**Six-axis industrial robot arm, 10 kg class**

**Who needs it and why**
- Small and mid-size factories that load machine tools, pack and palletise. They want one floor-mounted arm that reaches two machines and runs from an ordinary wall supply.

**Goals**
- Payload 10 kg, its centre of gravity up to 100 mm in front of the tool face and 50 mm to the side.
- Reach 1,450 mm from the first axis to the wrist centre.
- Repeatability ±0.1 mm.
- At least 130, 100 and 150°/s on axes 1 to 3, and 190°/s on each wrist axis.
- The base turns at least ±140°.
- The arm holds its pose when the power fails.

**Limits**
- Mass up to 190 kg.
- Foot within 350 mm square; connectors may stand out behind it.
- Supply 220 V, single phase, 3 kW.
- IP54, beside machines with coolant mist; two shifts a day.
- End limits of axes 1 to 3 to ISO 10218-1.
- The cables that flex at the wrist can be changed on site without opening a gearbox.

**Must fit**
- Floor plates with four M16 anchors on a 260 mm square.
- Tools to ISO 9409-1-40-4-M6.

**Business**
- 300 arms a year.
- Build cost up to 7,000 euros, without the control cabinet.
- We have machining centres, lathes, a sheet-metal and welding shop, a paint line and an assembly hall. Our regular suppliers cover plastics moulding, forging, extrusions, iron and light-metal founding, gear cutting, heat treatment, plating, circuit boards and standard drive parts.

---

**What 10 kg at full stretch asks of each axis**

I set the links first: J2 stands 130 mm out from J1 and 420 mm up, the upper arm is 707 mm long, and the forearm runs 600 mm to the wrist centre along an axis 128 mm off J3. The tool face is 85 mm further on.

With its centre 100 mm in front of the tool, the payload loads J2 with 10 × 9.81 × 1.51 = 148 N m. The links add about 350 N m by estimate, so J2 holds some 500 N m and J3 about 135. J4 and J5 hold at most 98 × √(0.185² + 0.05²) = 19 N m, and J6 holds 98 × 0.05 = 4.9 N m.

Repeatability settles the type of gear. One arcminute of lost motion moves a tool 1.54 m away by 0.45 mm, so ordinary planetary gearboxes are out. J1 to J3 get cycloidal reducers, J4 to J6 strain wave units. All have their own main bearings, which saves separate ones at the big joints.

**An arm on one side**

A forked upper arm would carry the elbow from both sides, but it needs a second bearing at each end, just where the J2 and J3 motors want to lie on their axes. I use one arm on the near side and leave the far side to the motors. The price is twist: some 40 kg beyond J3 hang about 176 mm beside the arm's middle, which makes 69 N m with the arm level. In a closed section with 8 mm walls round some 9,000 mm² that is only 0.5 MPa of shear, and its bow gives the cables room to turn inside.

At the wrist, a hollow J6 would pass tool hoses, but the brief asks for none and it needs a larger reducer and a motor set aside. The cost aim decides for a solid wrist with the motor in line.

**Six drives, four motor sizes**

| Axis | Motor, ratio | Rated / peak, N m | Holds, N m | Speed |
|---|---|---|---|---|
| J1 | 1.5 kW, 121 | 490 / 1,225 | none | 145°/s |
| J2 | 1.5 kW, 121 | 600 / 1,500 | 500 | 120°/s |
| J3 | 1.2 kW, 121 | 360 / 1,030 | 135 | 170°/s |
| J4 | 200 W, 83 | 37 / 98 | 19 | 300°/s |
| J5 | 200 W, 100 | 24 / 54 | 19 | 220°/s |
| J6 | 100 W, 80 | 7.8 / 23 | 4.9 | 360°/s |

J1's reducer, rated 490 N m, would leave J2 no margin, so J2 gets the 600 N m size. J1 is the tightest for speed: 145/6 × 120.7 = 2,917 rpm of the motor's 3,000. The stretched arm has an inertia of about 70 kg m², so J1's peak torque could bring it to speed in 70 × 2.53 / 1,225 = 0.14 s.

J1's main bearings are good for 1,760 N m of tilt. J2's peak and the weight ahead of J1 make about 1,600, and the arm's inertia, which acts about 0.2 m above these bearings, can take that past the rating. J4's crossed roller bearing is rated 258 N m and holds about 85 at rest. Full peaks at any of J1 to J3 can overload it, and J5's reducer, with the payload on. So the controller must cap J1 at about 15 rad/s², J2 at about 10 and J3 at about 20, and lower when several axes speed up together. Alone they still reach full speed in 0.17, 0.21 and 0.15 s.

**Castings in two metals**

At 300 a year, sand patterns pay and steel dies don't. Welded boxes would need stress relief and much more machining to hold two gear seats each. So the links are cored sand castings, milled only at their seats.

- The base is grey iron. It sits on the floor, where weight does no harm.
- Turret and upper arm are ductile iron. An aluminium arm of the same section would bend about 2.3 times as far, and iron costs less.
- Elbow, forearm, wrist and covers are A356 aluminium, because every kilogram there loads J2. The housings come from the foundry in T6.

Draft is mostly 1 to 1.5°, with 3 mm of stock on milled faces. Adapters and the tool flange are turned, stops are milled from bar, and plates and gaskets are laser cut.

**Cables through J1 and J4, round J2 and J3**

A J1 motor on the axis would block the cables. It stands 99 mm aside and drives a hollow reducer through 28 and 104 teeth. A steel tube with a 36 mm bore takes twelve motor leads and an earth wire, which fill 41% of it.

Hollow reducers at J2 and J3 would need the same side stage twice more. Instead nine leads go round these joints in a 31 mm conduit, and inside the arm between them. The loops are exposed, which saves cost, but their clearance from nearby machines is still to be checked over the full travel.

J4 is hollow again, and a belt brings its motor in from the side. Five leads pass its 22 mm tube. Two 3.5 mm leads run on under the far forearm cover and down the J5 axis, so J5 twists them and doesn't bend them.

**Ends of travel**

J1 to J3 run against polyurethane buffers. At J1, peak torque puts 1,225 / 0.13 = 9.4 kN on the stop's 12 × 32 mm nose. At the end of its root fillet, 20 mm from the load, that gives 9,400 × 20 / 768 = 245 MPa in S355. A hit at full speed, about 220 J from the arm plus the share of the motor's rotor, bends the nose, and the block is then replaced. J4 and J5 have hardened pins. J6 has no stop, because no lead crosses it.

**Bought parts**

Motors with brakes and absolute encoders, reducers, belts, pulleys, bearings, seals, buffers, conduits, connectors and screws are catalogue items, some with bores, holes or shaft lengths to order. The 130 and 60 frame motors are each used twice.

**Building and servicing it**

The J1 reducer goes into the turret, the turret on to the base, then J2 reducer, upper arm, elbow, J4 drive, forearm and wrist. The leads are made with both plugs on and threaded from the motors toward the base. The J1 motor goes in after them, since their large plugs need its room. The connector plate is wired on the bench.

Each cycloidal reducer has a grease inlet on the motor side and an outlet on the output side. A pin or key sets each axis to zero. One M12 eye bolt on the elbow lifts the arm.

**Check against the brief**

- Payload 10 kg: met for holding, at every axis, by estimate. J2 has the least margin, 500 of 600 N m. Fast cycles are to be tested.
- Reach: met. 130 + 707 + √(600² + 128²) = 1,450.5 mm. An upper arm of 700 mm would fall 6.5 mm short, and spare J2 only about 3 N m.
- Repeatability: to be tested. J1's spur stage is the weak spot: its 0.18 mm of play moves the tool by 0.18 / 78 / 32.5 × 1,540 = 0.11 mm. If that shows, these gears need a closer fit.
- Speeds: met by the gearing, with 145, 120 and 170°/s against 130, 100 and 150. The slowest wrist axis makes 220°/s against 190.
- Base turn: met, ±165° against ±140°.
- Holding without power: met. J2's brake gives 13.7 × 121 = 1,658 N m against 500, J3's 605 against 135, and the wrist brakes have more in hand.
- Mass: met, about 160 kg of 190 by estimate.
- Foot: met, 310 mm square against 350. The connector box and its capped sockets reach 255 mm behind J1.
- Floor anchors and tool face: met, with 18 mm holes on a 260 mm square, and four M6 threads on a 40 mm circle, a 50 mm rim and a 25 mm recess.
- Supply: to be tested. The motors add up to 4.7 kW, so 3 kW relies on their not all working at full power together. Their joint draw must be worked out, and capped by the controller.
- IP54: to be tested. Covers have gaskets, and the gear rooms have O-rings and shaft seals.
- Two shifts: to be tested, above all the leads and the J2 reducer, whose life must first be calculated from a load cycle.
- End limits: to be tested. The J1 block is spent after one full-speed hit, and how far its bent nose lets the arm run on is still to be calculated. ISO 10218-1 also wants adjustable limits; these stops are fixed, so the controller must add safety-rated soft limits.
- Wrist cables: met at J5, where both leads unplug at each end under the far cover. Missed at J4: its leads run down to the base, and changing them means lifting out the J1 motor, which opens that gear room. The five leads through J4 must get sealed couplings outside the elbow cover, since J4's twist needs all their free length behind it; the place for these on the elbow has to be worked out.
- 300 a year: the processes suit it, as no piece needs a die. The hours on our machining centres have yet to be added up.
- Cost: not costed. The 7,000 euros stay open until the bought parts and castings are priced. Sand castings, repeated motors, solid J2 and J3 reducers and the solid wrist serve it.

The first castings should be cut open where hubs and bosses are thick, since their feeding is unproven.

**Open points**

One change isn't yet in the model that follows, and it holds up its release:
- The leads at J4, because the elbow may have to change for them.

design.py (build123d, millimetres) builds the pieces and their assembly, and ends with product, the parts list, where each made piece names the folder of its shop programs. Its other words: bodies: what moves as one, the first standing still; joins: how the copies of a body hold; joints: a tree, each at 0 in the pose drawn; couples: gears, screws, belts and cables; cables: drawn only; order: each copy with the way it comes from, and how far; show: about six seconds of the product at work; stands: false if it is held, hung or bolted down; mounted: what a wall, door or bench holds; yearly: how many are made in a year; spec: the ratings, loads, sizes and flows of such a product; drives: what moves each axis; tools: tool points with their payload; tolerances: datums, sizes and fits that matter, by piece. Part 1 of 5:

FILE: design.py
"""Six-axis industrial robot arm: 10 kg, 1,450 mm reach, floor mounted."""
import math
from dataclasses import dataclass
from functools import cache

from build123d import *


# ---------------------------------------------------------------- axes and pose
SHOULDER_AT = (130, 420)  # J2: out from J1, above the floor
UPPER_ARM = 707  # J2 to J3
ELBOW_OFFSET = 128  # J3 to the J4 axis
FOREARM = 600  # J3 to the wrist centre, along J4
HAND = 85  # wrist centre to the tool face
LEAN, RISE = 4, 35.5  # upper arm from upright, forearm from level
J1_RANGE, J4_RANGE, J5_RANGE, J6_RANGE = 165, 170, 120, 360  # each way
J2_RANGE = (-60, 140)  # from upright
J3_RANGE = (-75, 160)  # from the stretched arm
OVERRUN = 2  # from the end of a range to its stop

WORLD = Location()
ARM = Pos(SHOULDER_AT[0], 0, SHOULDER_AT[1]) * Rot(0, LEAN, 0)
ELBOW = ARM * Pos(0, 0, UPPER_ARM) * Rot(0, -LEAN - RISE, 0)
FORE = ELBOW * Pos(0, 0, ELBOW_OFFSET)
WRIST = FORE * Pos(FOREARM, 0, 0)

DRAFT = 1.5  # sand castings
STOCK = 3  # on cast faces that are machined
LEAD_IN = 0.5  # chamfer at every seat
EDGE_BREAK = 0.3  # on the cut edges that a hand or a lead meets; small pieces are tumbled
PILOT_PLAY = 0.02  # the pilots of motors and reducers are ground to h7
TIGHT, SLIP = -0.02, 0.03  # reamed holes that hold a pin, and that slide over it
ZERO_PIN, ZERO_KEY = 8, 5  # a diamond pin and a key set each axis to its zero
RUBBER_SHEET, GASKET = 1, 0.8  # flat gaskets as cut, and as their screws squeeze them
PITCH = {3: 0.5, 4: 0.7, 5: 0.8, 6: 1, 8: 1.25, 10: 1.5, 12: 1.75}
TAP_DRILL = {3: 2.5, 4: 3.3, 5: 4.2, 6: 5, 8: 6.8, 10: 8.5, 12: 10.2}
CLEAR = {3: 3.4, 4: 4.5, 5: 5.5, 6: 6.6, 8: 9, 10: 11, 12: 13.5}
SINK = {3: 6, 4: 8, 5: 10, 6: 11, 8: 14, 10: 18, 12: 20}
CAP_HEAD = {3: (5.5, 2.5), 4: (7, 3), 5: (8.5, 4), 6: (10, 5), 8: (13, 6), 10: (16, 8), 12: (18, 10)}  # ISO 4762: head, key
DRILL_POINT = 140


# ---------------------------------------------------------------- machined features
ACROSS = {"X": ((1, 0, 0), (0, 1, 0), (0, 0, 1)), "Y": ((0, 1, 0), (1, 0, 0), (0, 0, 1)), "Z": ((0, 0, 1), (1, 0, 0), (0, 1, 0))}


def face(way, level, spot=(0, 0)):
    """A place on the face at that level, with z looking out of it; spot holds the two other coordinates."""
    normal, u, v = map(Vector, ACROSS[way[1]])
    return Location(Plane(normal * level + u * spot[0] + v * spot[1], x_dir=u, z_dir=normal * (1 if way[0] == "+" else -1)))


def polar(radius, angle, centre=(0, 0)):
    return centre[0] + radius * math.cos(math.radians(angle)), centre[1] + radius * math.sin(math.radians(angle))


def ring(pcd, count, start=0, centre=(0, 0)):
    return [polar(pcd / 2, start + 360 * k / count, centre) for k in range(count)]


def swung(spots, angle, centre=(0, 0)):
    return [polar(math.hypot(u, v), math.degrees(math.atan2(v, u)) + angle, centre) for u, v in spots]


def grid(us, vs):
    return [(u, v) for u in us for v in vs]


def both(size):
    return -size, size


def spun(profile):
    """A solid of revolution about z from (diameter, z) corners."""
    return Solid.revolve(Face(Wire.make_polygon([(d / 2, 0, z) for d, z in profile])), 360, Axis.Z)


@dataclass
class Feature:
    way: str  # the side that it is cut from
    level: float
    spots: list

    frame = WORLD

    def on(self, frame):
        self.frame = frame
        return self

    def places(self, lift=0):
        return [self.frame * face(self.way, self.level, spot) * Pos(0, 0, lift) for spot in self.spots]


@dataclass
class Holes(Feature):
    """Drilled, tapped or reamed holes, depth below level; sink is a counterbore (diameter, height) above it."""
    d: float
    depth: float
    kind: str = "drill"
    through: bool = True
    sink: tuple = None
    fine: float = None  # pitch, if it isn't the coarse one

    @property
    def pitch(self):
        return self.fine or PITCH[self.d]

    @property
    def drill(self):
        return {"drill": self.d, "tap": self.d - self.fine if self.fine else TAP_DRILL.get(self.d), "ream": round(self.d - 0.2, 1)}[self.kind]

    @property
    def drill_depth(self):
        return self.depth + (0 if self.through else 2.5 * self.pitch if self.kind == "tap" else 1)

    def cutter(self):
        top = [(0, self.sink[1]), self.sink, (self.sink[0], 0), (self.d, 0)] if self.sink else [(0, 0), (self.d, 0)]
        if self.through:
            return spun([*top, (self.d, -self.depth), (0, -self.depth)])
        tip = self.drill_depth + self.drill / 2 / math.tan(math.radians(DRILL_POINT / 2))
        step = [(self.d, -self.depth), (self.drill, -self.depth)] if self.drill != self.d else []
        return spun([*top, *step, (self.drill, -self.drill_depth), (0, -tip)])


def tapped(way, level, spots, size, depth, through=False, sink=None):
    return Holes(way, level, spots, size, depth, "tap", through, sink)


def grease_port(way, level, spot, depth, sink):
    return Holes(way, level, [spot], PLUG[0], depth, "tap", True, sink, PLUG_PITCH)


def reamed(way, level, spots, d, depth, through=False):
    return Holes(way, level, spots, d, depth, "ream", through)


@dataclass
class Seat(Feature):
    """A stepped bore, as (diameter, depth) from the mouth inward, with lead-ins; cored is the hole as cast."""
    steps: list
    cored: float = 0

    def bores(self):
        """Diameter, top and bottom of each step, and whether the shoulder above it has room for a lead-in."""
        return [(d, top, depth, above - d > 20 or depth - top > 8) for (above, top), (d, depth) in zip([(math.inf, 0), *self.steps], self.steps)]

    def cutter(self):
        profile = [(0, 0)]
        for d, top, depth, lead_in in self.bores():
            profile += [*([(d + 2 * LEAD_IN, -top), (d, -top - LEAD_IN)] if lead_in else [(d, -top)]), (d, -depth)]
        return spun([*profile, (0, -depth)])


@dataclass
class Flat(Feature):
    """A milled face, round (diameter,) or oblong (length, width, corner); all within height above it is taken away."""
    size: tuple
    height: float = STOCK + 1

    def cutter(self):
        if len(self.size) == 1:
            return Solid.make_cylinder(self.size[0] / 2, self.height)
        outline = Face.make_rect(*self.size[:2])
        return Solid.extrude(outline.fillet_2d(self.size[2], outline.vertices()) if self.size[2:] else outline, (0, 0, self.height))


def zero_notch(way, level, spot, size, height):
    """One of two notches across a joint: at the axis's zero the gauge key goes into both."""
    return Flat(way, level, [spot], (*size, 2), height)


@dataclass
class Groove(Feature):
    """A face groove for an O-ring."""
    d: float
    width: float = 3
    depth: float = 1.5
    cord: float = 2

    @property
    def o_ring(self):
        return self.d - self.cord, self.cord

    def ring_place(self):
        return self.places(self.cord / 2 - self.depth)[0]

    def cutter(self):
        return spun([(self.d - self.width, 0), (self.d + self.width, 0), (self.d + self.width, -self.depth), (self.d - self.width, -self.depth)])


def machine(*features):
    for feature in features:
        cutter = feature.cutter()
        with Locations(*feature.places()):
            add(cutter, mode=Mode.SUBTRACT)


def hull(*circles):
    """The outline round two circles, each (centre, radius)."""
    (a, ra), (b, rb) = circles
    heading = math.degrees(math.atan2(b[1] - a[1], b[0] - a[0]))
    side = math.degrees(math.acos((ra - rb) / math.dist(a, b)))
    with BuildSketch() as outline:
        with BuildLine():
            ThreePointArc(polar(ra, heading + side, a), polar(ra, heading + 180, a), polar(ra, heading - side, a))
            Line(polar(ra, heading - side, a), polar(rb, heading - side, b))
            ThreePointArc(polar(rb, heading - side, b), polar(rb, heading, b), polar(rb, heading + side, b))
            Line(polar(rb, heading + side, b), polar(ra, heading + side, a))
        make_face()
    return outline.sketch


def at_y(y):
    """The sketch plane (x, z) at that y; it looks toward -y."""
    return Plane.XZ.offset(-y)


def edges_at(part, axis, level):
    return [e for e in part.edges() if all(abs(tuple(e @ t)["XYZ".index(axis)] - level) < 0.01 for t in (0, 0.3, 0.7))]


# ---------------------------------------------------------------- bought drives
@dataclass(frozen=True)
class Motor:
    """AC servo motor, its shaft shortened to order. Its flange face is z = 0 and its shaft points up."""
    rating: str
    frame: float
    flange: float
    pilot: tuple  # diameter, height
    pcd: float
    screw: int
    body: float  # across flats
    ends: tuple  # winding, brake and encoder cap, behind the flange face
    cap: float
    shaft: tuple  # diameter, length
    key: float
    end_thread: int
    rotor: tuple  # diameter, length
    sockets: tuple  # power and encoder, behind the flange face
    plug: tuple  # diameter, height
    grams: tuple  # stator, rotor, brake, encoder


MOTOR_130 = Motor("1.5 kW, 7.2 N m, 3000 rpm top, brake 13.7 N m", 130, 12, (110, 5), 145, 8, 116, (104, 144, 200), 80, (22, 42), 6, 6, (70, 68), (124, 178), (26, 24), (5200, 2300, 1500, 450))
MOTOR_110 = Motor("1.2 kW, 3.8 N m, 4000 rpm top, brake 5 N m", 110, 12, (95, 5), 130, 8, 98, (112, 150, 204), 76, (19, 40), 6, 5, (54, 62), (98, 184), (26, 24), (3700, 1400, 1000, 380))
MOTOR_60 = Motor("200 W, 0.64 N m, 6000 rpm top, brake 1.3 N m", 60, 7, (50, 3), 70, 4, 60, (50, 78, 104), 52, (11, 28), 4, 4, (30, 28), (40, 91), (13, 12), (650, 250, 320, 80))
MOTOR_40 = Motor("100 W, 0.32 N m, 6000 rpm top, brake 0.32 N m", 40, 5, (30, 2.5), 46, 4, 40, (52, 76, 96), 31, (8, 20), 3, 3, (20, 34), (30, 45), (11, 14), (310, 110, 140, 40))


@dataclass(frozen=True)
class Cycloid:
    """Two-stage cycloidal reducer. The case seats on z = 0 and the output face looks up."""
    rating: str
    ratio: float
    od: float
    flange: float
    body: float
    pilot: float  # length below the seat
    height: float  # output face above the seat
    output: tuple  # diameter, thickness
    case_bolts: tuple  # circle, count, thread, sunk by
    output_bolts: tuple  # (radius, angles within each of three groups) ...
    output_thread: tuple  # size, depth
    sun: float  # diameter of the first-stage pinion
    bore: float
    grams: float

    def case_spots(self, centre=(0, 0)):
        return ring(*self.case_bolts[:2], centre=centre)

    def output_spots(self, turn=0, centre=(0, 0)):
        return [polar(radius, turn + group + angle, centre) for radius, angles in self.output_bolts for group in (0, 120, 240) for angle in angles]


RV_J1 = Cycloid("hollow, size 50, 32.5 to 1, 490 N m, main bearings for 1760 N m", 32.5, 222, 33, 182, 22, 41, (168, 18), (204, 12, 8, 9), ((68, (-25, 0, 25)),), (10, 16), 62, 45.2, 14600)
RV_J2 = Cycloid("size 60, 121 to 1, 600 N m, main bearings for 2000 N m", 121, 183, 20, 150, 14, 62, (140, 17), (168, 16, 8, 0), ((61, (-27, -9, 9, 27)), (43, (-14, 14))), (8, 15), 18, 0, 8900)
RV_J3 = Cycloid("size 42, 121 to 1, 412 N m, main bearings for 1660 N m", 121, 159, 20, 130, 14, 52, (116, 15), (146, 16, 6, 6), ((48, (-27, 0, 27)), (31, (-17, 17))), (8, 13), 15, 0, 5800)


@dataclass(frozen=True)
class Wave:
    """Strain wave unit with its own crossed roller bearing. The output face is z = 0; depths run down from it."""
    rating: str
    size: int
    ratio: int
    od: float
    body: float
    proud: float  # the output stands out of the housing
    flange: tuple
    end: float
    output: tuple  # diameter, thickness, bore
    case_bolts: tuple  # circle, count, thread, first angle
    output_bolts: tuple  # circle, count, thread, first angle
    grams: tuple  # housing, output, input


WAVE_J4 = Wave("hollow unit size 25, 50 to 1, 39 N m, crossed roller bearing for 258 N m", 25, 50, 115, 90, 3, (12, 21), 48.5, (76, 16, 35.4), (102, 12, 4, 0), (57, 12, 4, 0), (1450, 450, 200))
WAVE_J5 = Wave("short unit size 17, 100 to 1, 24 N m, crossed roller bearing for 124 N m", 17, 100, 79, 64, 7, (16, 22), 22, (54, 10, 8.4), (71, 12, 3, 0), (36, 8, 4, 22.5), (330, 190, 70))
WAVE_J6 = Wave("unit size 14 with Oldham hub, 80 to 1, 7.8 N m, crossed roller bearing for 74 N m", 14, 80, 75, 56, 3, (11, 25), 28, (45, 9, 8.4), (65, 8, 3, 22.5), (34, 8, 3, 22.5), (370, 110, 40))
WAVE_THREAD, WAVE_PILOT = 7.5, 5  # depth of the output threads, length of the pilot
HOLLOW_SHAFT = (29, 35, 42, 54.5, 35.5)  # J4 input: bore, shaft, end diameter, end depth, bolt circle
STUB_SHAFT = (8, 44)  # J5 input: diameter, depth

BELT_PITCH = 3  # HTD 3M
MOTOR_PULLEY, J4_PULLEY = 30, 50  # teeth
J4_BELT, J5_BELT = (70, 15), (140, 9)  # teeth, width
J4_CENTRES = 43.96
J5_CENTRES = (J5_BELT[0] - MOTOR_PULLEY) * BELT_PITCH / 2
PULLEY_HUB, PULLEY_FLANGE, PULLEY_PLAY = 7.5, 1.2, 1.3

MODULE, PINION_TEETH, WHEEL_TEETH, BACKLASH = 1.5, 28, 104, 0.09  # J1 spur stage
J1_BUFFER, J2_BUFFER, J3_BUFFER = (30, 12, 8, 5.5), (35, 25, 8, 10), (30, 30, 8, 10)  # polyurethane: diameter, height, thread, stud
J1_DOWEL, DOG_PIN, J3_DOWEL, STOP_PIN = (12, 35), (10, 30), (8, 20), (8, 18)  # ISO 8734, hardened
PLUG, PLUG_PITCH = (10, 8, 14, 3), 1  # DIN 908 M10 x 1: thread, length, collar, collar height
GREASE_WAY, PORT_GROOVE, HUB_GROOVE = 6, 14, 32  # through the J1 carrier; O-ring grooves on the output faces
J1_BEARING, J5_BEARING = (50, 65, 7), (45, 58, 7)  # 6810 and 6809
BEARING_PRESS, BEARING_SLIP = 0.02, 0.02  # one ring of each is tight, the other slides
J1_SEAL, J4_SEAL = (45, 62, 8), (100, 120, 12)  # DIN 3760
GROMMET, SQUEEZE = (32.5, 40, 2.2), 2.5  # panel hole, flange, lip; how much larger than its hole
SEAL_WASHER, STUD_WASHER = (3, 6.5, RUBBER_SHEET), (5, 9, RUBBER_SHEET)
SOCKET_WASHER, EARTH_WASHER = (3.2, 6, 0.4), (5.3, 10, 0.6)  # DIN 6798 A, pressed flat
CONDUIT, CONDUIT_BORE = 31, 23.5  # divisible corrugated conduit, size 23, across J2 and J3: the leads fill half of it
GLAND = (32, 1.5, 10, 41, 28, 16)  # for the conduit: thread, pitch, its length, across flats, height, depth of the socket
GLAND_NUT = (36, 5)  # across flats, height
CLIP_BAND, CLIP_WALL, CLIP_TAB = 15, 2.5, 2  # rubber-lined P-clips
CONDUIT_CLIP, POWER_CLIP, ENCODER_CLIP, FORE_CLIP = 30, 20, 15, 12  # they squeeze the conduit, and bundles of 21.8, 16.5 and 13.3


@dataclass(frozen=True)
class Coupling:
    """Keyed circular panel coupling. Its socket seats behind the panel, on z = 0; a nut holds it, and the plug's ring screws on the same thread."""
    rating: str
    thread: int  # of 1 mm pitch
    d: float  # also across the nut's flats
    back: float
    length: float  # to the end of the plug
    grams: tuple  # socket, nut, plug

    @property
    def hole(self):
        return self.thread + 0.5


LARGE_COUPLING = Coupling("250 V, 25 A on three poles and earth, 5 A on two", 20, 24, 16, 48, (22, 4, 30))
SMALL_COUPLING = Coupling("250 V, 6 A on six poles, screened, coded for power or signals", 12, 15, 16, 42, (9, 2, 14))
PANEL, COUPLING_NUT, COUPLING_THREAD, COUPLING_RING = 3, 3, 14, 7  # thicknesses of panel and nut; length of the thread, and of its part in the plug

# ---------------------------------------------------------------- leads
LEADS = [f"J{k} {kind}" for kind in ("power", "encoder") for k in range(1, 7)]
LEAD_D = {**dict(zip(LEADS, (10, 10, 7, *[5.5] * 9))), "earth": 3.5}
IN_BUNDLE = {"J3 power": (0, 0), "earth": polar(7.3, 0),
             **{name: polar(7.3, 39 + 47 * k) for k, name in enumerate(("J3 encoder", "J4 power", "J4 encoder", "J5 power", "J5 encoder", "J6 power", "J6 encoder"))}}
BUNDLE_AT = polar(7, 290)  # in the J1 tube
IN_TUBE = {"J1 power": polar(12, 80), "J2 power": polar(12, 140), "J1 encoder": polar(14.5, 30), "J2 encoder": polar(14.5, 190),
           **{name: (BUNDLE_AT[0] + u, BUNDLE_AT[1] + v) for name, (u, v) in IN_BUNDLE.items()}}

# ---------------------------------------------------------------- base
FOOT, FOOT_TOP, FOOT_CORNER, PAD, PAD_HEIGHT = 310, 19, 14, 66, 5
DRUM_D, DRUM_TOP, DRUM_WALL, DRUM_DRAFT = 298, 164, 14, 1
BOX_WIDTH, BOX_END = 162, -203
BASE_TOP, DECK_UNDER = 167, 142
TUNNEL = (132, 33, 150)  # width, floor, roof
TUNNEL_MID = (TUNNEL[1] + TUNNEL[2]) / 2
J1_TUBE = (45, 36, 72, 4)  # outside, bore, flange, flange thickness
J1_TUBE_D = J1_TUBE[0] - 0.04  # ground, and hardened where the shaft seal runs
TUBE_LINER = (38, 44, 2, 20)  # seat, flange, its thickness, length
J1_FACE = BASE_TOP - 3
STOP_ROWS, STOP_BOSS = (-191, -167), (44, 58, 8)  # the boss under the roof keeps the stop's holes blind
STOP_SCREWS, STOP_DOWELS = grid(STOP_ROWS, both(19)), grid(STOP_ROWS, [0])
PLATE_SPOTS = grid(both(72), (40, TUNNEL_MID, 143))
TUBE_SPOTS = ring(60, 4, 45)

BASE_SOLE = Flat("-Z", 0, [(0, 0)], (FOOT + 10, FOOT + 10))
FLOOR_PLATE, FLOOR_SPOTS = (290, 2), ring(281, 8, 22.5)
BASE_RECESS = Flat("-Z", 9, [(0, 0)], (FLOOR_PLATE[0] + 2,), 9 + STOCK)
BASE_FLOOR_HOLES = tapped("-Z", BASE_RECESS.level, FLOOR_SPOTS, 4, 8.5)
BASE_CEILING = Flat("-Z", DECK_UNDER, [(0, 0)], (176,))
BASE_TOP_FACE = Flat("+Z", BASE_TOP, [(-55, 0)], (320, 200))
BASE_END = Flat("-X", BOX_END, [(0, 85)], (190, 180), 8)
BASE_SEAT = Seat("+Z", BASE_TOP, [(0, 0)], [(RV_J1.output[0], BASE_TOP - J1_FACE), (J1_TUBE[0], BASE_TOP - DECK_UNDER)], 38)
BASE_TUBE_MOUTH = Seat("-Z", DECK_UNDER, [(0, 0)], [(J1_TUBE[0], 2)], BASE_SEAT.cored)
BASE_ANCHORS = Holes("-Z", 0, grid(both(130), both(130)), 18, FOOT_TOP)  # for M16
BASE_WASHER_SEATS = Flat("+Z", FOOT_TOP - 1.5, BASE_ANCHORS.spots, (32,), 2)
BASE_DOWELS = reamed("-Z", 0, grid([102], both(138)), 10, FOOT_TOP, True)
BASE_J1_HOLES = Holes("-Z", DECK_UNDER, RV_J1.output_spots(), CLEAR[10], J1_FACE - DECK_UNDER)
BASE_TUBE_HOLES = tapped("-Z", DECK_UNDER, TUBE_SPOTS, 4, 8)
BASE_EARTH = tapped("-Z", DECK_UNDER, grid([-70], both(10)), 5, 11)
BASE_CLIP_HOLES = tapped("-Z", DECK_UNDER, grid([42], both(46)), 6, 12)
BASE_STOP_HOLES = tapped("+Z", BASE_TOP, STOP_SCREWS, 10, 16)
BASE_STOP_DOWELS = reamed("+Z", BASE_TOP, STOP_DOWELS, J1_DOWEL[0] + TIGHT / 2, J1_DOWEL[1] / 2)  # grey iron bears only a light press
J1_ZERO, J1_DRAIN, DRAIN_Z, DRAIN_MOUTH = (61, -118), (16, 44), 154, 143
BASE_ZERO = reamed("+Z", DRUM_TOP, [J1_ZERO], ZERO_PIN, 9)
BASE_DRAIN = Holes("+Z", J1_FACE, [J1_DRAIN], GREASE_WAY, J1_FACE - DRAIN_Z - 1)  # spent grease leaves under the reducer, and through the deck
BASE_DRAIN_GROOVE = Groove("+Z", J1_FACE, [J1_DRAIN], PORT_GROOVE)
BASE_OUTLET = Holes("+Y", DRAIN_MOUTH, [(J1_DRAIN[0], DRAIN_Z)], PLUG[0], 11, "tap", False, (15, 6), PLUG_PITCH)
BASE_OUTLET_WAY = Holes("+Y", DRAIN_MOUTH, BASE_OUTLET.spots, BASE_OUTLET.drill, DRAIN_MOUTH - J1_DRAIN[1] + 2, through=False)
BASE_PLATE_HOLES = tapped("-X", BOX_END, PLATE_SPOTS, 5, 11)

PLATE = (156, 142, 3)  # connector plate
PLATE_IN = BOX_END - GASKET
PLATE_OUT = PLATE_IN - PLATE[2]
SOCKET_FACE = PLATE_OUT - GASKET
SOCKET_SPOTS = [(21, 58), (-35, 60)]  # power, encoders
POWER_SOCKET, ENCODER_SOCKET = (46, 58, 46, 46), (36, 46, 37, 46)  # panel hole, flange, screw square, height
POWER_POLES, ENCODER_POLES = [(34, 24, 1.6), (19, 9, 2.4), (0, 1, 2.4)], [(24, 16, 1), (14, 10, 1)]  # circle, count, pin
SOCKET_SCREWS = [(y + u, z + v) for (y, z), size in zip(SOCKET_SPOTS, (POWER_SOCKET, ENCODER_SOCKET)) for u, v in grid(both(size[2] / 2), both(size[2] / 2))]
EARTH_STUD = (58, 48)
BOARD, BOARD_Z, BOARD_HOLES, STANDOFF = (120, 58, 1.6), 111, grid(both(55), both(24)), 10
BOARD_ENCODERS = [(-42.5 + 17 * k, 1) for k in range(6)]
BOARD_TRUNK, BOARD_CELL = (-10, -18), (-16, 18.5)
CELL_PEGS = [(BOARD_CELL[0] + side * 23.24, BOARD_CELL[1] - side * 6) for side in (-1, 1)]  # of an AA holder
COUPLING_PLATE, COUPLING_PLATE_Z = (126, 66, PANEL), 69.5  # it stands behind the connector plate, and comes out with it
PILLAR, PILLAR_SPOTS, PILLAR_STUD = (4, 7, 90), [(-58, 72), (58, 74), (-9, 41)], 10  # thread, across flats, length
LARGE_SPOTS, SMALL_SPOTS = [(46, 52), (16, 52), (-24, 56)], [(-50, 48), (-44, 80), (-26, 91)]  # J1 to J3, J4 to J6
EARTH_BLOCK, EARTH_BLOCK_AT, EARTH_EARS = (33, 18, 22), (16, 91), (52, 3, 43)  # its ears: length over both, thickness, between the screws
EARTH_WAYS = [(5.2 * (k - 2.5), row) for row in (4, -4) for k in range(6)]

# The J1 stop's nose bears the drive's peak of 9.4 kN. In a hit at full speed it bends at 20 to 30 kN, half of what shears a dowel, and the block is replaced.
DOG_RADIUS, DOG = 130, (113, 149, 34)  # J1 stop dog: inner end, outer end, height
STOP = (BOX_END, -156, -114, 62, 12, 32, 6)  # J1 stop block: back, shoulder, nose, width, nose width, height, fillet
STOP_BOLTS = Holes("+Z", BASE_TOP + STOP[5] - 11, STOP_SCREWS, CLEAR[10], STOP[5] - 11, sink=(SINK[10], 11))
STOP_DOWEL_HOLES = Holes("+Z", BASE_TOP + STOP[5], STOP_DOWELS, J1_DOWEL[0] + 0.2, STOP[5])  # any spare block goes over both dowels, and they bear before the screws
STOP_BUFFERS = tapped("-Y", -STOP[4] / 2, [(-DOG_RADIUS, BASE_TOP + STOP[5] / 2)], J1_BUFFER[2], STOP[4], True)
DOG_BOLT = Holes("+Z", DOG[2] - 12, [(136, 0)], CLEAR[12], DOG[2] - 12, sink=(SINK[12], 12))
DOG_DOWEL = reamed("-Z", 0, [(121, 0)], DOG_PIN[0] + SLIP, DOG_PIN[1] / 2 + 1)

# ---------------------------------------------------------------- turret
TURRET_UNDER = J1_FACE + RV_J1.height
TURRET_D, TURRET_RIM, DECK_D, DECK_TOP, DECK_TAPER = 250, 228, 241, 278, 4
TURRET_LAND = (RV_J1.od + 2, 5)  # for the reducer: diameter, height
J1_MOTOR_ANGLE = 114
J1_MOTOR_AT = polar(MODULE * (PINION_TEETH + WHEEL_TEETH) / 2, J1_MOTOR_ANGLE)
J1_MOTOR_FACE, J1_PAD_D, J1_PAD = 292, 166, (124, 11, 132)  # pad: square, corner, round of the O-ring
PINION_FLOOR = 233
GEAR_ROOM, WHEEL_Z = (168, 264), (246, 260)  # diameter and roof
WALL_Y, WALL = (-38, -26), [(-86, 270), (-22, 432), (70, 500), (130, 420), (90, 270)]
WALL_EYES, CLIP_AT = [(-78, 292), (-66, 322), (-54, 352)], (4, 400)
BOSS_D, BOSS_BACK = 208, 48
WEB = [(48, 258), (98, 258), (196, 340), (130, 420), (48, 380)]
WEB_POCKET, J2_CHAMBER = ([(56, 284), (112, 284), (134, 303), (100, 311), (56, 340)], -20), 172  # outline and floor
J2_SEAT_Y = -28
POST = (101, 133, 274, 320, -84)  # J2 stop: x, x, z, z, front
POST_BUFFER, POST_SEATS = (-64, 298), (104, 130)
DOG_EAR, ZERO_LUG = (105, 36, 236), (33, 70)  # start, width and top; from and to in x
TUBE_BOSS_TOP = J1_MOTOR_FACE - 1
J2_ZERO = (129, 178)  # radius and angle of the pin holes, with the arm upright

TURRET_SOLE = Flat("-Z", TURRET_UNDER, [(-8, 0)], (330, 270), 8)
TURRET_J1_SEAT = Seat("-Z", TURRET_UNDER, [(0, 0)], [(RV_J1.body, RV_J1.pilot + 1), (GEAR_ROOM[0], GEAR_ROOM[1] - TURRET_UNDER)], GEAR_ROOM[0] - 2 * STOCK)
TURRET_TUBE_SEAT = Seat("-Z", GEAR_ROOM[1], [(0, 0)], [(J1_BEARING[1] + BEARING_SLIP, J1_BEARING[2]), (J1_SEAL[1], J1_BEARING[2] + J1_SEAL[2] + 1), (J1_TUBE[0] + 2, J1_MOTOR_FACE - GEAR_ROOM[1] + STOCK)], 40)
TURRET_J1_HOLES = tapped("-Z", TURRET_UNDER, RV_J1.case_spots(), 8, 18)
TURRET_DOG_HOLE = tapped("-Z", TURRET_UNDER, DOG_BOLT.spots, 12, 21)
TURRET_DOG_DOWEL = reamed("-Z", TURRET_UNDER, DOG_DOWEL.spots, DOG_PIN[0] + TIGHT, DOG_PIN[1] / 2)
TURRET_J1_ZERO = reamed("-Z", TURRET_UNDER, [J1_ZERO], ZERO_PIN, TURRET_RIM - TURRET_UNDER, True)
TURRET_J2_ZERO = reamed("-Y", WALL_Y[0], [polar(*J2_ZERO, SHOULDER_AT)], ZERO_PIN, WALL_Y[1] - WALL_Y[0], True)
TURRET_PAD = Flat("+Z", J1_MOTOR_FACE, [J1_MOTOR_AT], (J1_PAD_D + 2,))
TURRET_MOTOR_SEAT = Seat("+Z", J1_MOTOR_FACE, [J1_MOTOR_AT], [(MOTOR_130.pilot[0], 7)], 104)
TURRET_MOTOR_HOLES = tapped("+Z", J1_MOTOR_FACE, ring(MOTOR_130.pcd, 4, J1_MOTOR_ANGLE + 45, J1_MOTOR_AT), 8, 16)
TURRET_MOTOR_GROOVE = Groove("+Z", J1_MOTOR_FACE, [J1_MOTOR_AT], 118)
TURRET_J1_PLUG = grease_port("+Z", DECK_TOP - 3, (-62, -2), DECK_TOP - 3 - GEAR_ROOM[1], (18, 5))
TURRET_J2_SEAT = Seat("-Y", WALL_Y[0], [SHOULDER_AT], [(RV_J2.od + 3, J2_SEAT_Y - WALL_Y[0]), (RV_J2.body, J2_SEAT_Y - WALL_Y[0] + RV_J2.pilot + 1)], 140)
TURRET_J2_HOLES = tapped("-Y", J2_SEAT_Y, RV_J2.case_spots(SHOULDER_AT), 8, 18)
TURRET_WALL_HOLES = tapped("-Y", WALL_Y[0], [*WALL_EYES, CLIP_AT], 6, WALL_Y[1] - WALL_Y[0], True)
TURRET_LUG_HOLE = tapped("-Y", -127, [(45, 216)], 8, 10)
TURRET_MARK_HOLES = Holes("-Y", -10, [(-150, 214), (-132, 214)], 8, 20)
TURRET_BACK = Flat("+Y", BOSS_BACK, [SHOULDER_AT], (BOSS_D + 2,))
TURRET_J2_MOTOR_SEAT = Seat("+Y", BOSS_BACK, [SHOULDER_AT], [(MOTOR_130.pilot[0], 24)], 104)
TURRET_J2_MOTOR_HOLES = tapped("+Y", BOSS_BACK, ring(MOTOR_130.pcd, 4, 45, SHOULDER_AT), 8, 16)
TURRET_J2_GROOVE = Groove("+Y", BOSS_BACK, [SHOULDER_AT], 118)
TURRET_J2_PLUG = grease_port("+X", SHOULDER_AT[0] + 88, (12, SHOULDER_AT[1] + 40), 40, (22, 14))
TURRET_FRONT_BUFFER = tapped("+X", POST_SEATS[1], [POST_BUFFER], J2_BUFFER[2], POST_SEATS[1] - POST_SEATS[0], True, (J2_BUFFER[0] + 1, 3))
TURRET_BACK_BUFFER = tapped("-X", POST_SEATS[0], [POST_BUFFER], *J2_BUFFER[2:], True, TURRET_FRONT_BUFFER.sink)
TURRET_POST_HOLE = Holes("-Y", POST[4], [(sum(POST_SEATS) / 2, 288)], 10, 7, through=False)

# ---------------------------------------------------------------- upper arm
HUB_R, TIP_R, FLANK_R = 92, 68, 2050
ARM_PARTING, ARM_WALL, ARM_EDGE = -75, 8, 4
OUTER_FACE = [(-119, -HUB_R - 2), (-235, 330), (-111, UPPER_ARM + TIP_R + 2)]  # (y, z) on its arc
INNER_FACE = [(-88, -HUB_R - 2), (-118, 350), (-78, UPPER_ARM + TIP_R + 2)]
ARM_ROOM = (108, 593)
J2_FACE = J2_SEAT_Y - RV_J2.height
J3_SEAT_Y = -33
J3_FACE = J3_SEAT_Y - RV_J3.height
ARM_PILOT = 4
SHOULDER_POCKET = [(-116, 79, 75, 10.5), (-215, 87, 58, 76)]  # y, radius at the hub, radius and distance of the far end
ELBOW_POCKET = [(-106, 57, 52, 17.5), (-135, 59, 43, 56), (-200, 62, 39, 81)]
SPOKE, SPOKE_NODE, SPOKE_RISE = 11, 17, (11, 26)
ARM_PLATE = (74, 28, 3, 50)  # length, width, thickness, between screws
ARM_PLATES = [(-223, 166), (-210, 559)]  # y, z
WINDOW_Y, WINDOW_Z, WINDOW_D = -106, (200, 515), 50
HARNESS_PLATE = (70, 2, 60)  # diameter, thickness, bolt circle
J3_AT = (0, UPPER_ARM)
# Each J3 buffer takes 100 J at half its height; a hit at full speed brings 60 J, and the drive's peak presses it with 18 MPa.
J3_STOP = (66, 96, 20, 27, 7)  # block on the reducer's case: inner radius, reach and place of its ends, height, screws sunk by
J2_LUG_Y, J3_LUG_Y, EAR_Y = -46, -56, (-88, -110)  # tops of the cast stop lugs; faces of the ear that carries the rear one


def j2_lug(side):
    """Corners of the rear (-1) or front (1) stop lug. Its face lies flat on its buffer at the end of the overrun."""
    end = (side + 1) // 2
    x, z = POST_SEATS[end] + side * J2_BUFFER[1] - SHOULDER_AT[0], POST_BUFFER[1] - SHOULDER_AT[1]
    inner, outer = (x, z + 17), (x, z - 16)
    return swung([inner, outer, *swung([outer], 11 * side), *swung([inner], 20 * side)][::side], J2_RANGE[end] + side * OVERRUN)


J2_LUGS = [j2_lug(side) for side in (-1, 1)]
J2_EAR = [polar(76, 150), *J2_LUGS[0][1:3], polar(76, 205)]
J3_STRIKE, J3_LUG_RADII = J3_STOP[2] - J3_BUFFER[1], (J3_STOP[0] + 2, J3_STOP[1])
J3_LUG = [*swung([(J3_STRIKE, r) for r in J3_LUG_RADII], 90 - J3_RANGE[0] + OVERRUN, J3_AT), *swung([(r, J3_STRIKE) for r in J3_LUG_RADII[::-1]], 90 - J3_RANGE[1] - OVERRUN, J3_AT)]
J3_LUG_FOOT = (polar(80, 272.5, J3_AT), -87, 24)  # middle, top, radius

ARM_J2_FACE = Flat("+Y", J2_FACE + ARM_PILOT, [(0, 0)], (170,))
ARM_J3_FACE = Flat("+Y", J3_FACE + ARM_PILOT, [J3_AT], (132,), 6)
ARM_TIP_FACE = Flat("+Y", ARM_J3_FACE.level, [(0, UPPER_ARM + 40)], (148, 80), 6)
ARM_J2_SEAT = Seat("+Y", ARM_J2_FACE.level, [(0, 0)], [(RV_J2.output[0], ARM_PILOT)])
ARM_J3_SEAT = Seat("+Y", ARM_J3_FACE.level, [J3_AT], [(RV_J3.output[0], ARM_PILOT)])
ARM_GROOVES = [Groove("+Y", level, [spot], HUB_GROOVE) for level, spot in ((J2_FACE, (0, 0)), (J3_FACE, J3_AT))]
NODE_FACES = [rows[0][0] - SPOKE_RISE[0] + 2 for rows in (SHOULDER_POCKET, ELBOW_POCKET)]
ARM_OUTLETS = [grease_port("-Y", y, groove.spots[0], groove.level - y, (18, 3)) for y, groove in zip(NODE_FACES, ARM_GROOVES)]  # where the spokes meet
ARM_J2_ZERO = reamed("+Y", J2_LUG_Y, [polar(*J2_ZERO)], ZERO_PIN, J2_LUG_Y - EAR_Y[1], True)
ARM_J3_ZERO = zero_notch("+Y", J3_LUG_Y - 3, (0, UPPER_ARM - sum(J3_LUG_RADII) / 2), (ZERO_KEY, 34), 4)  # with the forearm square to the arm
ARM_WINDOWS = Flat("+Y", WINDOW_Y, [(0, z) for z in WINDOW_Z], (78,))
ARM_WINDOW_HOLES = tapped("+Y", WINDOW_Y, [spot for z in WINDOW_Z for spot in ring(HARNESS_PLATE[2], 4, 45, (0, z))], 4, 8)
ARM_J2_HOLES = Holes("-Y", J2_FACE - 17, RV_J2.output_spots(90), CLEAR[8], 17, sink=(SINK[8], 11))
ARM_J3_HOLES = Holes("-Y", J3_FACE - 14, RV_J3.output_spots(30, J3_AT), CLEAR[8], 14, sink=(SINK[8], 9))  # their screws grip 2,200 N m
ARM_PADS = [Flat("-Y", y, [(0, z)], (ARM_PLATE[0] + 8, ARM_PLATE[1] + 8)) for y, z in ARM_PLATES]
ARM_PAD_HOLES = [tapped("-Y", y, grid(both(ARM_PLATE[3] / 2), [z]), 5, 17, True) for y, z in ARM_PLATES]

# ---------------------------------------------------------------- elbow
BARREL, BARREL_FRONT, ELBOW_WALL = (166, 176, 60), 160, 6  # width, height, corner
NECK_D, NECK_END = 136, 225
J3_BOSS_D, J3_BOSS_SIDE = 176, 55
J3_STOP_ROOM = 200  # in the barrel's near side
CHIN = [(0, 0), (87, 4), (104, 32), (135, 30), (156, 58), (156, 100), (0, 100)]
CHIN_RIBS = [[(134, 33), (153, 59), (153, 100), (110, 100)], [(92, 40), (101, 37), (84, 100), (66, 100)]]
J4_AT = (0, ELBOW_OFFSET)
BACK = Pos(-28, 0, ELBOW_OFFSET) * Rot(0, -45, 0)  # the slanted rear face: x runs up it, z out of it
BACK_SPOTS = [(112, 0), (-102, 0), *grid([68], both(71)), *grid([-28], both(71))]
BACK_BOSS = (14, 14)  # of each cover screw: width, depth
SADDLES, SADDLE = (79, 123), (18, 84, ELBOW_OFFSET + 99)  # x; width, length, top
EYE_BOSS = (32, 33)  # in the front saddle: diameter, depth
KEEL = (26, 88, 76)  # rib under the neck: width, depth at the barrel and at the nose
J4_SEAT_X, J4_ROOM_END = 186, 153
J4_FACE = J4_SEAT_X + WAVE_J4.flange[1]
J4_PLATE_X, J4_PLATE_T, J4_BELT_X = 118, 6, 139
J4_POSTS = [polar(52, angle) for angle in (45, 135, 180)]
J4_STOP_RADIUS, J4_STOP_ANGLE, J4_PIN_IN = 68.5, 223, 10
J4_LUG = (184, -58, -33, -61)  # back, z, z, face

ELBOW_J3_FACE = Flat("-Y", STOCK - J3_BOSS_SIDE, [(0, 0)], (J3_STOP_ROOM,))  # just under the reducer's flange
ELBOW_J3_SEAT = Seat("-Y", ELBOW_J3_FACE.level, [(0, 0)], [(RV_J3.od + 2, J3_SEAT_Y - ELBOW_J3_FACE.level), (RV_J3.body, J3_SEAT_Y - ELBOW_J3_FACE.level + RV_J3.pilot + 1)], 122)
ELBOW_J3_HOLES = tapped("-Y", J3_SEAT_Y, RV_J3.case_spots(), 6, 18)
ELBOW_MOTOR_FACE = Flat("+Y", J3_BOSS_SIDE - 1, [(0, 0)], (152,))
ELBOW_MOTOR_SEAT = Seat("+Y", ELBOW_MOTOR_FACE.level, [(0, 0)], [(MOTOR_110.pilot[0], 23)], 89)
ELBOW_MOTOR_HOLES = tapped("+Y", ELBOW_MOTOR_FACE.level, ring(MOTOR_110.pcd, 4, 45), 8, 15)
ELBOW_GROOVE = Groove("+Y", ELBOW_MOTOR_FACE.level, [(0, 0)], 102)
ELBOW_PLUG = grease_port("-Z", -J3_BOSS_D / 2 + 2, (0, -2), 17, (18, 3))
ELBOW_CLIP_HOLE = tapped("+Y", ELBOW_MOTOR_FACE.level, [(-66, 0)], 6, 12)
ELBOW_CLIP_SEAT = Flat("+Y", ELBOW_MOTOR_FACE.level, [(-82, 0)], (36, 22, 10))
ELBOW_J3_ZERO = zero_notch("-Y", ELBOW_J3_FACE.level + 3, (0, 4 - J3_BOSS_D / 2), (ZERO_KEY, 14), 4)
ELBOW_J4_ZERO = zero_notch("+Z", ELBOW_OFFSET + NECK_D / 2 - 2.5, (NECK_END - 4, 0), (16, ZERO_KEY), 4)
ELBOW_NOSE = Flat("+X", NECK_END, [J4_AT], (180,), 7)
ELBOW_J4_SEAT = Seat("+X", NECK_END, [J4_AT], [(J4_SEAL[1], J4_SEAL[2]), (WAVE_J4.od + 1, NECK_END - J4_SEAT_X), (WAVE_J4.body, NECK_END - J4_ROOM_END)], 84)
ELBOW_J4_HOLES = tapped("+X", J4_SEAT_X, ring(*WAVE_J4.case_bolts[:2], centre=J4_AT), 4, 12.5)
ELBOW_POST_HOLES = tapped("-X", J4_PLATE_X + J4_PLATE_T, [(y, z + ELBOW_OFFSET) for y, z in J4_POSTS], 5, 12, sink=(18, STOCK + 1))
ELBOW_STOP_HOLE = reamed("+X", NECK_END, [polar(J4_STOP_RADIUS, J4_STOP_ANGLE, J4_AT)], STOP_PIN[0] + TIGHT, J4_PIN_IN)
ELBOW_SADDLE_TOPS = Flat("+Z", SADDLE[2], grid(SADDLES, [0]), (EYE_BOSS[0] + 4, SADDLE[1] + 4))
ELBOW_SADDLE_HOLES = tapped("+Z", SADDLE[2], grid(SADDLES, both(32)), 8, 11)
# One eye bolt DIN 580 M12 lifts the robot, which hangs plumb under it with the upper arm 18 degrees back and the forearm level; it is taken out for work
ELBOW_EYE = tapped("+Z", ELBOW_SADDLE_HOLES.level, [(SADDLES[1], 0)], 12, 23)
ELBOW_BACK = Flat("+Z", 0, [(0, 0)], (290, 190), 6).on(BACK)
ELBOW_BACK_HOLES = tapped("+Z", 0, BACK_SPOTS, 4, 9).on(BACK)

HOOD = [(-STOCK, 1), (0, 1), (9, 0.975), (15, 0.9), (20, 0.74), (22, 0.56)]  # elbow cover: height, scale of its outline
COVER_WALL = 4
HOOD_TOP = HOOD[-1][0]
HOOD_WINDOW = (-10, 0)
HOOD_RIM = Flat("-Z", 0, [(0, 0)], (270, 186), 5)
HOOD_BOLTS = Holes("+Z", 8, BACK_SPOTS, CLEAR[4], 8, sink=(SINK[4] + 1, 12))
HOOD_PAD = Flat("+Z", HOOD_TOP + 1, [HOOD_WINDOW], (HARNESS_PLATE[0] + 8,))
HOOD_PLATE_HOLES = tapped("+Z", HOOD_PAD.level, ring(HARNESS_PLATE[2], 4, 45, HOOD_WINDOW), 4, 10, True)

# ---------------------------------------------------------------- forearm
ROOT_X, ROOT_D, ROOT_T, ROOT_PILOT = 245, 154, 10, 80
ROOT_SPOTS, ROOT_DOWEL = grid(both(38), both(60)), [(0, -62)]
ROOT_TAB = (16, 7)  # under the root flange: width, height
ROOT_EDGE = 1.5  # cast chamfer on its front rim, deeper than the seats of the screws
FORE_H, FORE_SIDE, FORE_WALL = 104, 60, 7
FORK_ROOT, FORK_GAP, CHEEK = 490, 80, 48
HUMP = (38, 38, 275, 85)  # axis height, radius, start and length of its nose
J5_MOTOR_X = FOREARM - J5_CENTRES
J5_PLATE = (88, 76, 4)
J5_PLATE_SPOTS = grid(both(38.5), both(18))
J5_BELT_Y = -69.4
COVER_SPOTS = [*grid((280, 372, 496, 576), both(46.5)), (FOREARM + 46.5, 0)]
COVER_BACK, COVER_SKIRT, COVER_H, COVER_FLAT = 257, 2, 22, 58
J5_AT = (FOREARM, 0)
SEAT_PILOT, SEAT_FLANGE, SEAT_BORE, SEAT_PCD = 50, (72, 5), 34, 61  # J5 bearing seat
J5_STOP_RADIUS, J5_LUG_ANGLE = 46.5, 35  # two pins in the far cheek meet the radial faces of a lug on the wrist
J5_STOP_ANGLE = J5_RANGE + OVERRUN + J5_LUG_ANGLE + math.degrees(math.asin(STOP_PIN[0] / 2 / J5_STOP_RADIUS))
SHELF = (260, 360, -21, -10, 9)  # for the harness clip, the earth screw and the wrist's couplings: x, x, y, y, lower edge

FORE_ROOT = Flat("-X", ROOT_X, [(0, 0)], (ROOT_D + 2 * ROOT_TAB[1] + 8,), 7)
FORE_PILOT = Seat("-X", ROOT_X, [(0, 0)], [(ROOT_PILOT, 6)], ROOT_PILOT - 2 * STOCK)
FORE_ROOT_HOLES = Holes("-X", ROOT_X, ROOT_SPOTS, CLEAR[6], ROOT_T + 1)
FORE_DOWEL = reamed("-X", ROOT_X, ROOT_DOWEL, 6 + SLIP, 9)
FORE_SIDES = [Flat(way, side * FORE_SIDE, [(ROOT_X + ROOT_T + 1 + 210, 0)], (420, 124), 20) for way, side in (("-Y", -1), ("+Y", 1))]
FORE_HEAD_SEATS = [Flat(way, side * 32.5, grid([ROOT_X + ROOT_T + 5], both(61)), (10, 17, 3), 28) for way, side in (("-Y", -1), ("+Y", 1))]
FORE_COVER_HOLES = [tapped(way, side * FORE_SIDE, COVER_SPOTS, 4, 9) for way, side in (("-Y", -1), ("+Y", 1))]
FORE_J5_FACE = Flat("-Y", -CHEEK, [J5_AT], (WAVE_J5.od + 2,))
FORE_J5_SEAT = Seat("-Y", -CHEEK, [J5_AT], [(WAVE_J5.body, CHEEK - FORK_GAP / 2)], WAVE_J5.body - 2 * STOCK)
FORE_J5_HOLES = tapped("-Y", -CHEEK, ring(*WAVE_J5.case_bolts[:2], centre=J5_AT), 3, CHEEK - FORK_GAP / 2, True)
FORE_PLATE_FACE = Flat("-Y", -CHEEK, [(J5_MOTOR_X, 0)], (J5_PLATE[0] + 6, J5_PLATE[1] + 3, 5))
FORE_PLATE_HOLES = tapped("-Y", -CHEEK, [(J5_MOTOR_X + x, z) for x, z in J5_PLATE_SPOTS], 4, CHEEK - FORK_GAP / 2, True)
FORE_FAR_FACE = Flat("+Y", CHEEK, [J5_AT], (SEAT_FLANGE[0] + 3,))
FORE_FAR_SEAT = Seat("+Y", CHEEK, [J5_AT], [(SEAT_PILOT, CHEEK - FORK_GAP / 2)], SEAT_PILOT - 2 * STOCK)
FORE_FAR_HOLES = tapped("+Y", CHEEK, ring(SEAT_PCD, 4, 45, J5_AT), 4, CHEEK - FORK_GAP / 2, True)
FORE_STOP_HOLES = reamed("+Y", CHEEK + 2, [polar(J5_STOP_RADIUS, angle, J5_AT) for angle in both(J5_STOP_ANGLE)], STOP_PIN[0] + TIGHT, CHEEK + 2 - FORK_GAP / 2, True)
FORE_SHELF = Flat("+Y", SHELF[3], [(320, 20)], (96, 40, 10), 3)
FORE_CLIP_HOLE = tapped("+Y", SHELF[3], [(351, 16)], 6, SHELF[3] - SHELF[2], True)
FORE_EARTH = tapped("+Y", SHELF[3], [(328, 22)], 5, SHELF[3] - SHELF[2], True)
FORE_COUPLING_HOLES = Holes("-Y", SHELF[3] - PANEL, grid((283, 305), [27]), SMALL_COUPLING.hole, PANEL, sink=(SMALL_COUPLING.d + 3, SHELF[3] - SHELF[2] - PANEL))
FORE_ZERO = zero_notch("+Z", FORE_H / 2 - 2.5, (FOREARM, FORK_GAP / 2 + 2), (ZERO_KEY, 12), 4)

COVER_RIM = Flat("-Z", 0, [((COVER_BACK + FOREARM + FORE_H / 2) / 2, 0)], (420, 120), 5)

COVER_BOLTS = Holes("+Z", 4, COVER_SPOTS, CLEAR[4], 4, sink=(SINK[4], 12))

J4_WEB = J4_FACE + 10
J4_TUBE = (27, 22, 46, 3, 37, J4_PLATE_X + J4_PLATE_T + 3)  # outside, bore, flange, its thickness, bolt circle, rear end
J4_RING_D, J4_ROOM_D = 126, 68
FLANGE_J4_HOLES = Holes("+Z", J4_WEB, ring(*WAVE_J4.output_bolts[:2]), CLEAR[4], J4_WEB - J4_FACE)
FLANGE_TUBE_HOLES = tapped("+Z", J4_WEB, ring(J4_TUBE[4], 3), 3, 6)
FLANGE_ROOT_HOLES = tapped("+Z", ROOT_X, ROOT_SPOTS, 6, ROOT_T, True)
FLANGE_DOWEL = reamed("+Z", ROOT_X, ROOT_DOWEL, 6 + TIGHT, 9)
FLANGE_STOP = reamed("+Z", ROOT_X, [polar(J4_STOP_RADIUS, J4_STOP_ANGLE - 180)], STOP_PIN[0] + TIGHT, ROOT_T, True)
FLANGE_ZERO = zero_notch("+Z", ROOT_X - ROOT_T - 0.5, (0, ROOT_D / 2 - 4), (ZERO_KEY, 15), ROOT_T + 0.5)

# ---------------------------------------------------------------- wrist
KNUCKLE_D, WRIST_SIDE, NOSE_D, NOSE_X = 82, 38, 75, 42
TAIL, TAIL_END, WRIST_ROOM = 56, -70, 46
J5_FACE = -CHEEK + WAVE_J5.flange[0]
J6_PLATE_T, J6_PILOT, J6_MOTOR_X = 8, 58, 38
J6_FACE = NOSE_X + J6_PLATE_T + WAVE_J6.flange[1]
J6_RELIEF = 0.2  # behind the reducer's pilot, so that the reducer seats on its flange alone
J6_FLOOR = J6_FACE - WAVE_J6.end - J6_RELIEF
TOOL_RIM, TOOL_PCD, TOOL_RECESS, TOOL_SKIRT = 50, 40, 25, 63  # ISO 9409-1-40-4-M6
RIM_D, RECESS_D = TOOL_RIM - 0.02, TOOL_RECESS + 0.01  # the middles of h8 and H7

WRIST_SIDES = [Flat(way, side * WRIST_SIDE, [(0, 0)], (100, 90)) for way, side in (("-Y", -1), ("+Y", 1))]
WRIST_J5_SEAT = Seat("-Y", -WRIST_SIDE, [(0, 0)], [(WAVE_J5.output[0], WRIST_SIDE + J5_FACE)])
WRIST_J5_HOLES = Holes("+Y", J5_FACE + 4.5, ring(*WAVE_J5.output_bolts[:2], 22.5), CLEAR[4], 4.5, sink=(SINK[4], 14))
WRIST_BEARING_SEAT = Seat("+Y", WRIST_SIDE, [(0, 0)], [(J5_BEARING[1] - BEARING_PRESS, J5_BEARING[2])], 52)
WRIST_NOSE = Flat("+X", NOSE_X, [(0, 0)], (NOSE_D + 35,), 7)
WRIST_PILOT = Seat("+X", NOSE_X, [(0, 0)], [(J6_PILOT, NOSE_X - J6_MOTOR_X + 1)], WRIST_ROOM)
WRIST_J6_HOLES = tapped("+X", NOSE_X, ring(*WAVE_J6.case_bolts[:2], 22.5), 3, 9)
TOOL_BOLTS = Holes("+Z", J6_FACE + 6, ring(*WAVE_J6.output_bolts[:2], 22.5), CLEAR[3], 6, sink=(SINK[3], HAND - J6_FACE - 6))
TOOL_THREADS = tapped("+Z", HAND, ring(TOOL_PCD, 4, 45), 6, HAND - J6_FACE, True)
TOOL_PIN = reamed("+Z", HAND, [polar(TOOL_PCD / 2, 90)], 6, 6.5)
J6_CASE_HOLES = Holes("+Z", NOSE_X + J6_PLATE_T, WRIST_J6_HOLES.spots, CLEAR[3], J6_PLATE_T)
J6_MOTOR_HOLES = tapped("+Z", J6_FLOOR, ring(MOTOR_40.pcd, 4, 45), 4, J6_FLOOR - J6_MOTOR_X, True)
J6_GROOVES = [Groove(way, level, [(0, 0)], 35.5, 2.5, depth, 1.5) for way, level, depth in (("-Z", J6_MOTOR_X, 1.15), ("+Z", J6_FLOOR, 1))]  # against motor and reducer
J6_PILOT_GROOVE = (J6_MOTOR_X + 1.5, 1.3, 56.4)  # for O-ring 56 x 1: z, width, root
TOOL_GROOVE, WRIST_GROOVE = Groove("-Z", J6_FACE, [(0, 0)], PORT_GROOVE), Groove("-Y", J5_FACE, [(0, 0)], PORT_GROOVE)
WRIST_ZERO = zero_notch("+Y", WRIST_SIDE - 5, (0, KNUCKLE_D / 2), (ZERO_KEY, 10), 5)
J6_ZERO = zero_notch("+Z", NOSE_X + 3, (0, NOSE_D / 2), (ZERO_KEY, 6), J6_PLATE_T - 3)
TOOL_ZERO = zero_notch("+Z", J6_FACE - 1, (0, TOOL_SKIRT / 2), (ZERO_KEY, 6), 5)  # in line with the pin hole


# ================================================================ castings: each is its outside, less its cored room, then machined
@cache
def base_outside():
    with BuildPart() as base:
        with BuildSketch(Plane.XY.offset(FOOT_TOP)):
            RectangleRounded(FOOT, FOOT, FOOT_CORNER)
        extrude(amount=-FOOT_TOP - STOCK, taper=DRAFT)
        for turn in (0, 90):  # the sole is relieved between the four pads
            with BuildSketch(Plane.XZ.rotated((0, 0, turn))):
                with Locations((0, -STOCK)):
                    Trapezoid(FOOT - 2 * PAD + 8, PAD_HEIGHT + STOCK, 50, align=(Align.CENTER, Align.MIN))
            extrude(amount=FOOT, both=True, mode=Mode.SUBTRACT)
        with BuildSketch(Plane.XY.offset(FOOT_TOP)) as plan:
            Circle(DRUM_D / 2)
            Rectangle(-BOX_END + 2 * STOCK, BOX_WIDTH, align=(Align.MAX, Align.CENTER))
            fillet([v for v in plan.vertices() if BOX_END < v.X < 0], 12)
        extrude(amount=DRUM_TOP - FOOT_TOP, taper=DRUM_DRAFT)
        fillet([e for e in edges_at(base, "Z", DRUM_TOP) if e.center().X > BOX_END], 3)
        fillet(ShapeList(edges_at(base, "Z", FOOT_TOP)).sort_by(SortBy.LENGTH)[-1], 3)
        with BuildSketch(Plane.XY.offset(DRUM_TOP)):  # seats of the reducer and the stop block
            Circle(RV_J1.output[0] / 2 + 10)
            with Locations(((STOP[0] + STOP[1]) / 2, 0)):
                RectangleRounded(STOP[1] - STOP[0] + 4, STOP[3] + 4, 5)
        extrude(amount=BASE_TOP + STOCK - DRUM_TOP, taper=10)
        fillet([e for e in edges_at(base, "Z", DRUM_TOP) if e.is_closed], 2)
    return base.part


@cache
def base_room():
    with BuildPart() as room:
        with BuildSketch(Plane.XY.offset(-STOCK - 1)):
            Circle(DRUM_D / 2 - DRUM_WALL)
        extrude(amount=TUNNEL[2] - 4 + STOCK + 1, taper=DRUM_DRAFT)
        fillet(room.edges().sort_by(Axis.Z)[-1], 10)
        with Locations((0, 0, DECK_UNDER - STOCK)):
            Cone(BASE_CEILING.size[0] / 2 - 4, BASE_CEILING.size[0] / 2 + 6, 12, align=(Align.CENTER, Align.CENTER, Align.MIN), mode=Mode.SUBTRACT)
        with BuildSketch(Plane.YZ.offset(-105)):
            with Locations((0, TUNNEL_MID)):
                RectangleRounded(TUNNEL[0], TUNNEL[2] - TUNNEL[1], 8)
        extrude(amount=BOX_END + 95)
        with Locations((sum(STOP_ROWS) / 2, 0, TUNNEL[2])):
            Box(*STOP_BOSS, align=(Align.CENTER, Align.CENTER, Align.MAX), mode=Mode.SUBTRACT)
        with Locations((0, 0, DECK_UNDER)):
            Cylinder(BASE_SEAT.cored / 2, 2 * (BASE_TOP - DECK_UNDER + STOCK + 1))
    return room.part


def make_base():
    with BuildPart() as base:
        add(base_outside())
        add(base_room(), mode=Mode.SUBTRACT)
        machine(BASE_SOLE, BASE_RECESS, BASE_FLOOR_HOLES, BASE_CEILING, BASE_TOP_FACE, BASE_END, BASE_SEAT, BASE_TUBE_MOUTH)
        machine(BASE_ANCHORS, BASE_WASHER_SEATS, BASE_DOWELS, BASE_J1_HOLES, BASE_TUBE_HOLES, BASE_EARTH, BASE_STOP_HOLES, BASE_PLATE_HOLES)
        machine(BASE_STOP_DOWELS, BASE_ZERO, BASE_CLIP_HOLES, BASE_OUTLET_WAY, BASE_OUTLET, BASE_DRAIN, BASE_DRAIN_GROOVE)
    return base.part


def roofed(low, high, reach=200):
    """A slab between two levels whose faces lean in from y = 0: the draft of level faces in a mould that parts there."""
    fall = reach * math.tan(math.radians(1))
    corners = [(0, low), (reach, low + fall), (reach, high - fall), (0, high), (-reach, high - fall), (-reach, low + fall)]
    return Solid.extrude(Face(Wire.make_polygon([(-reach, y, z) for y, z in corners])), (2 * reach, 0, 0))
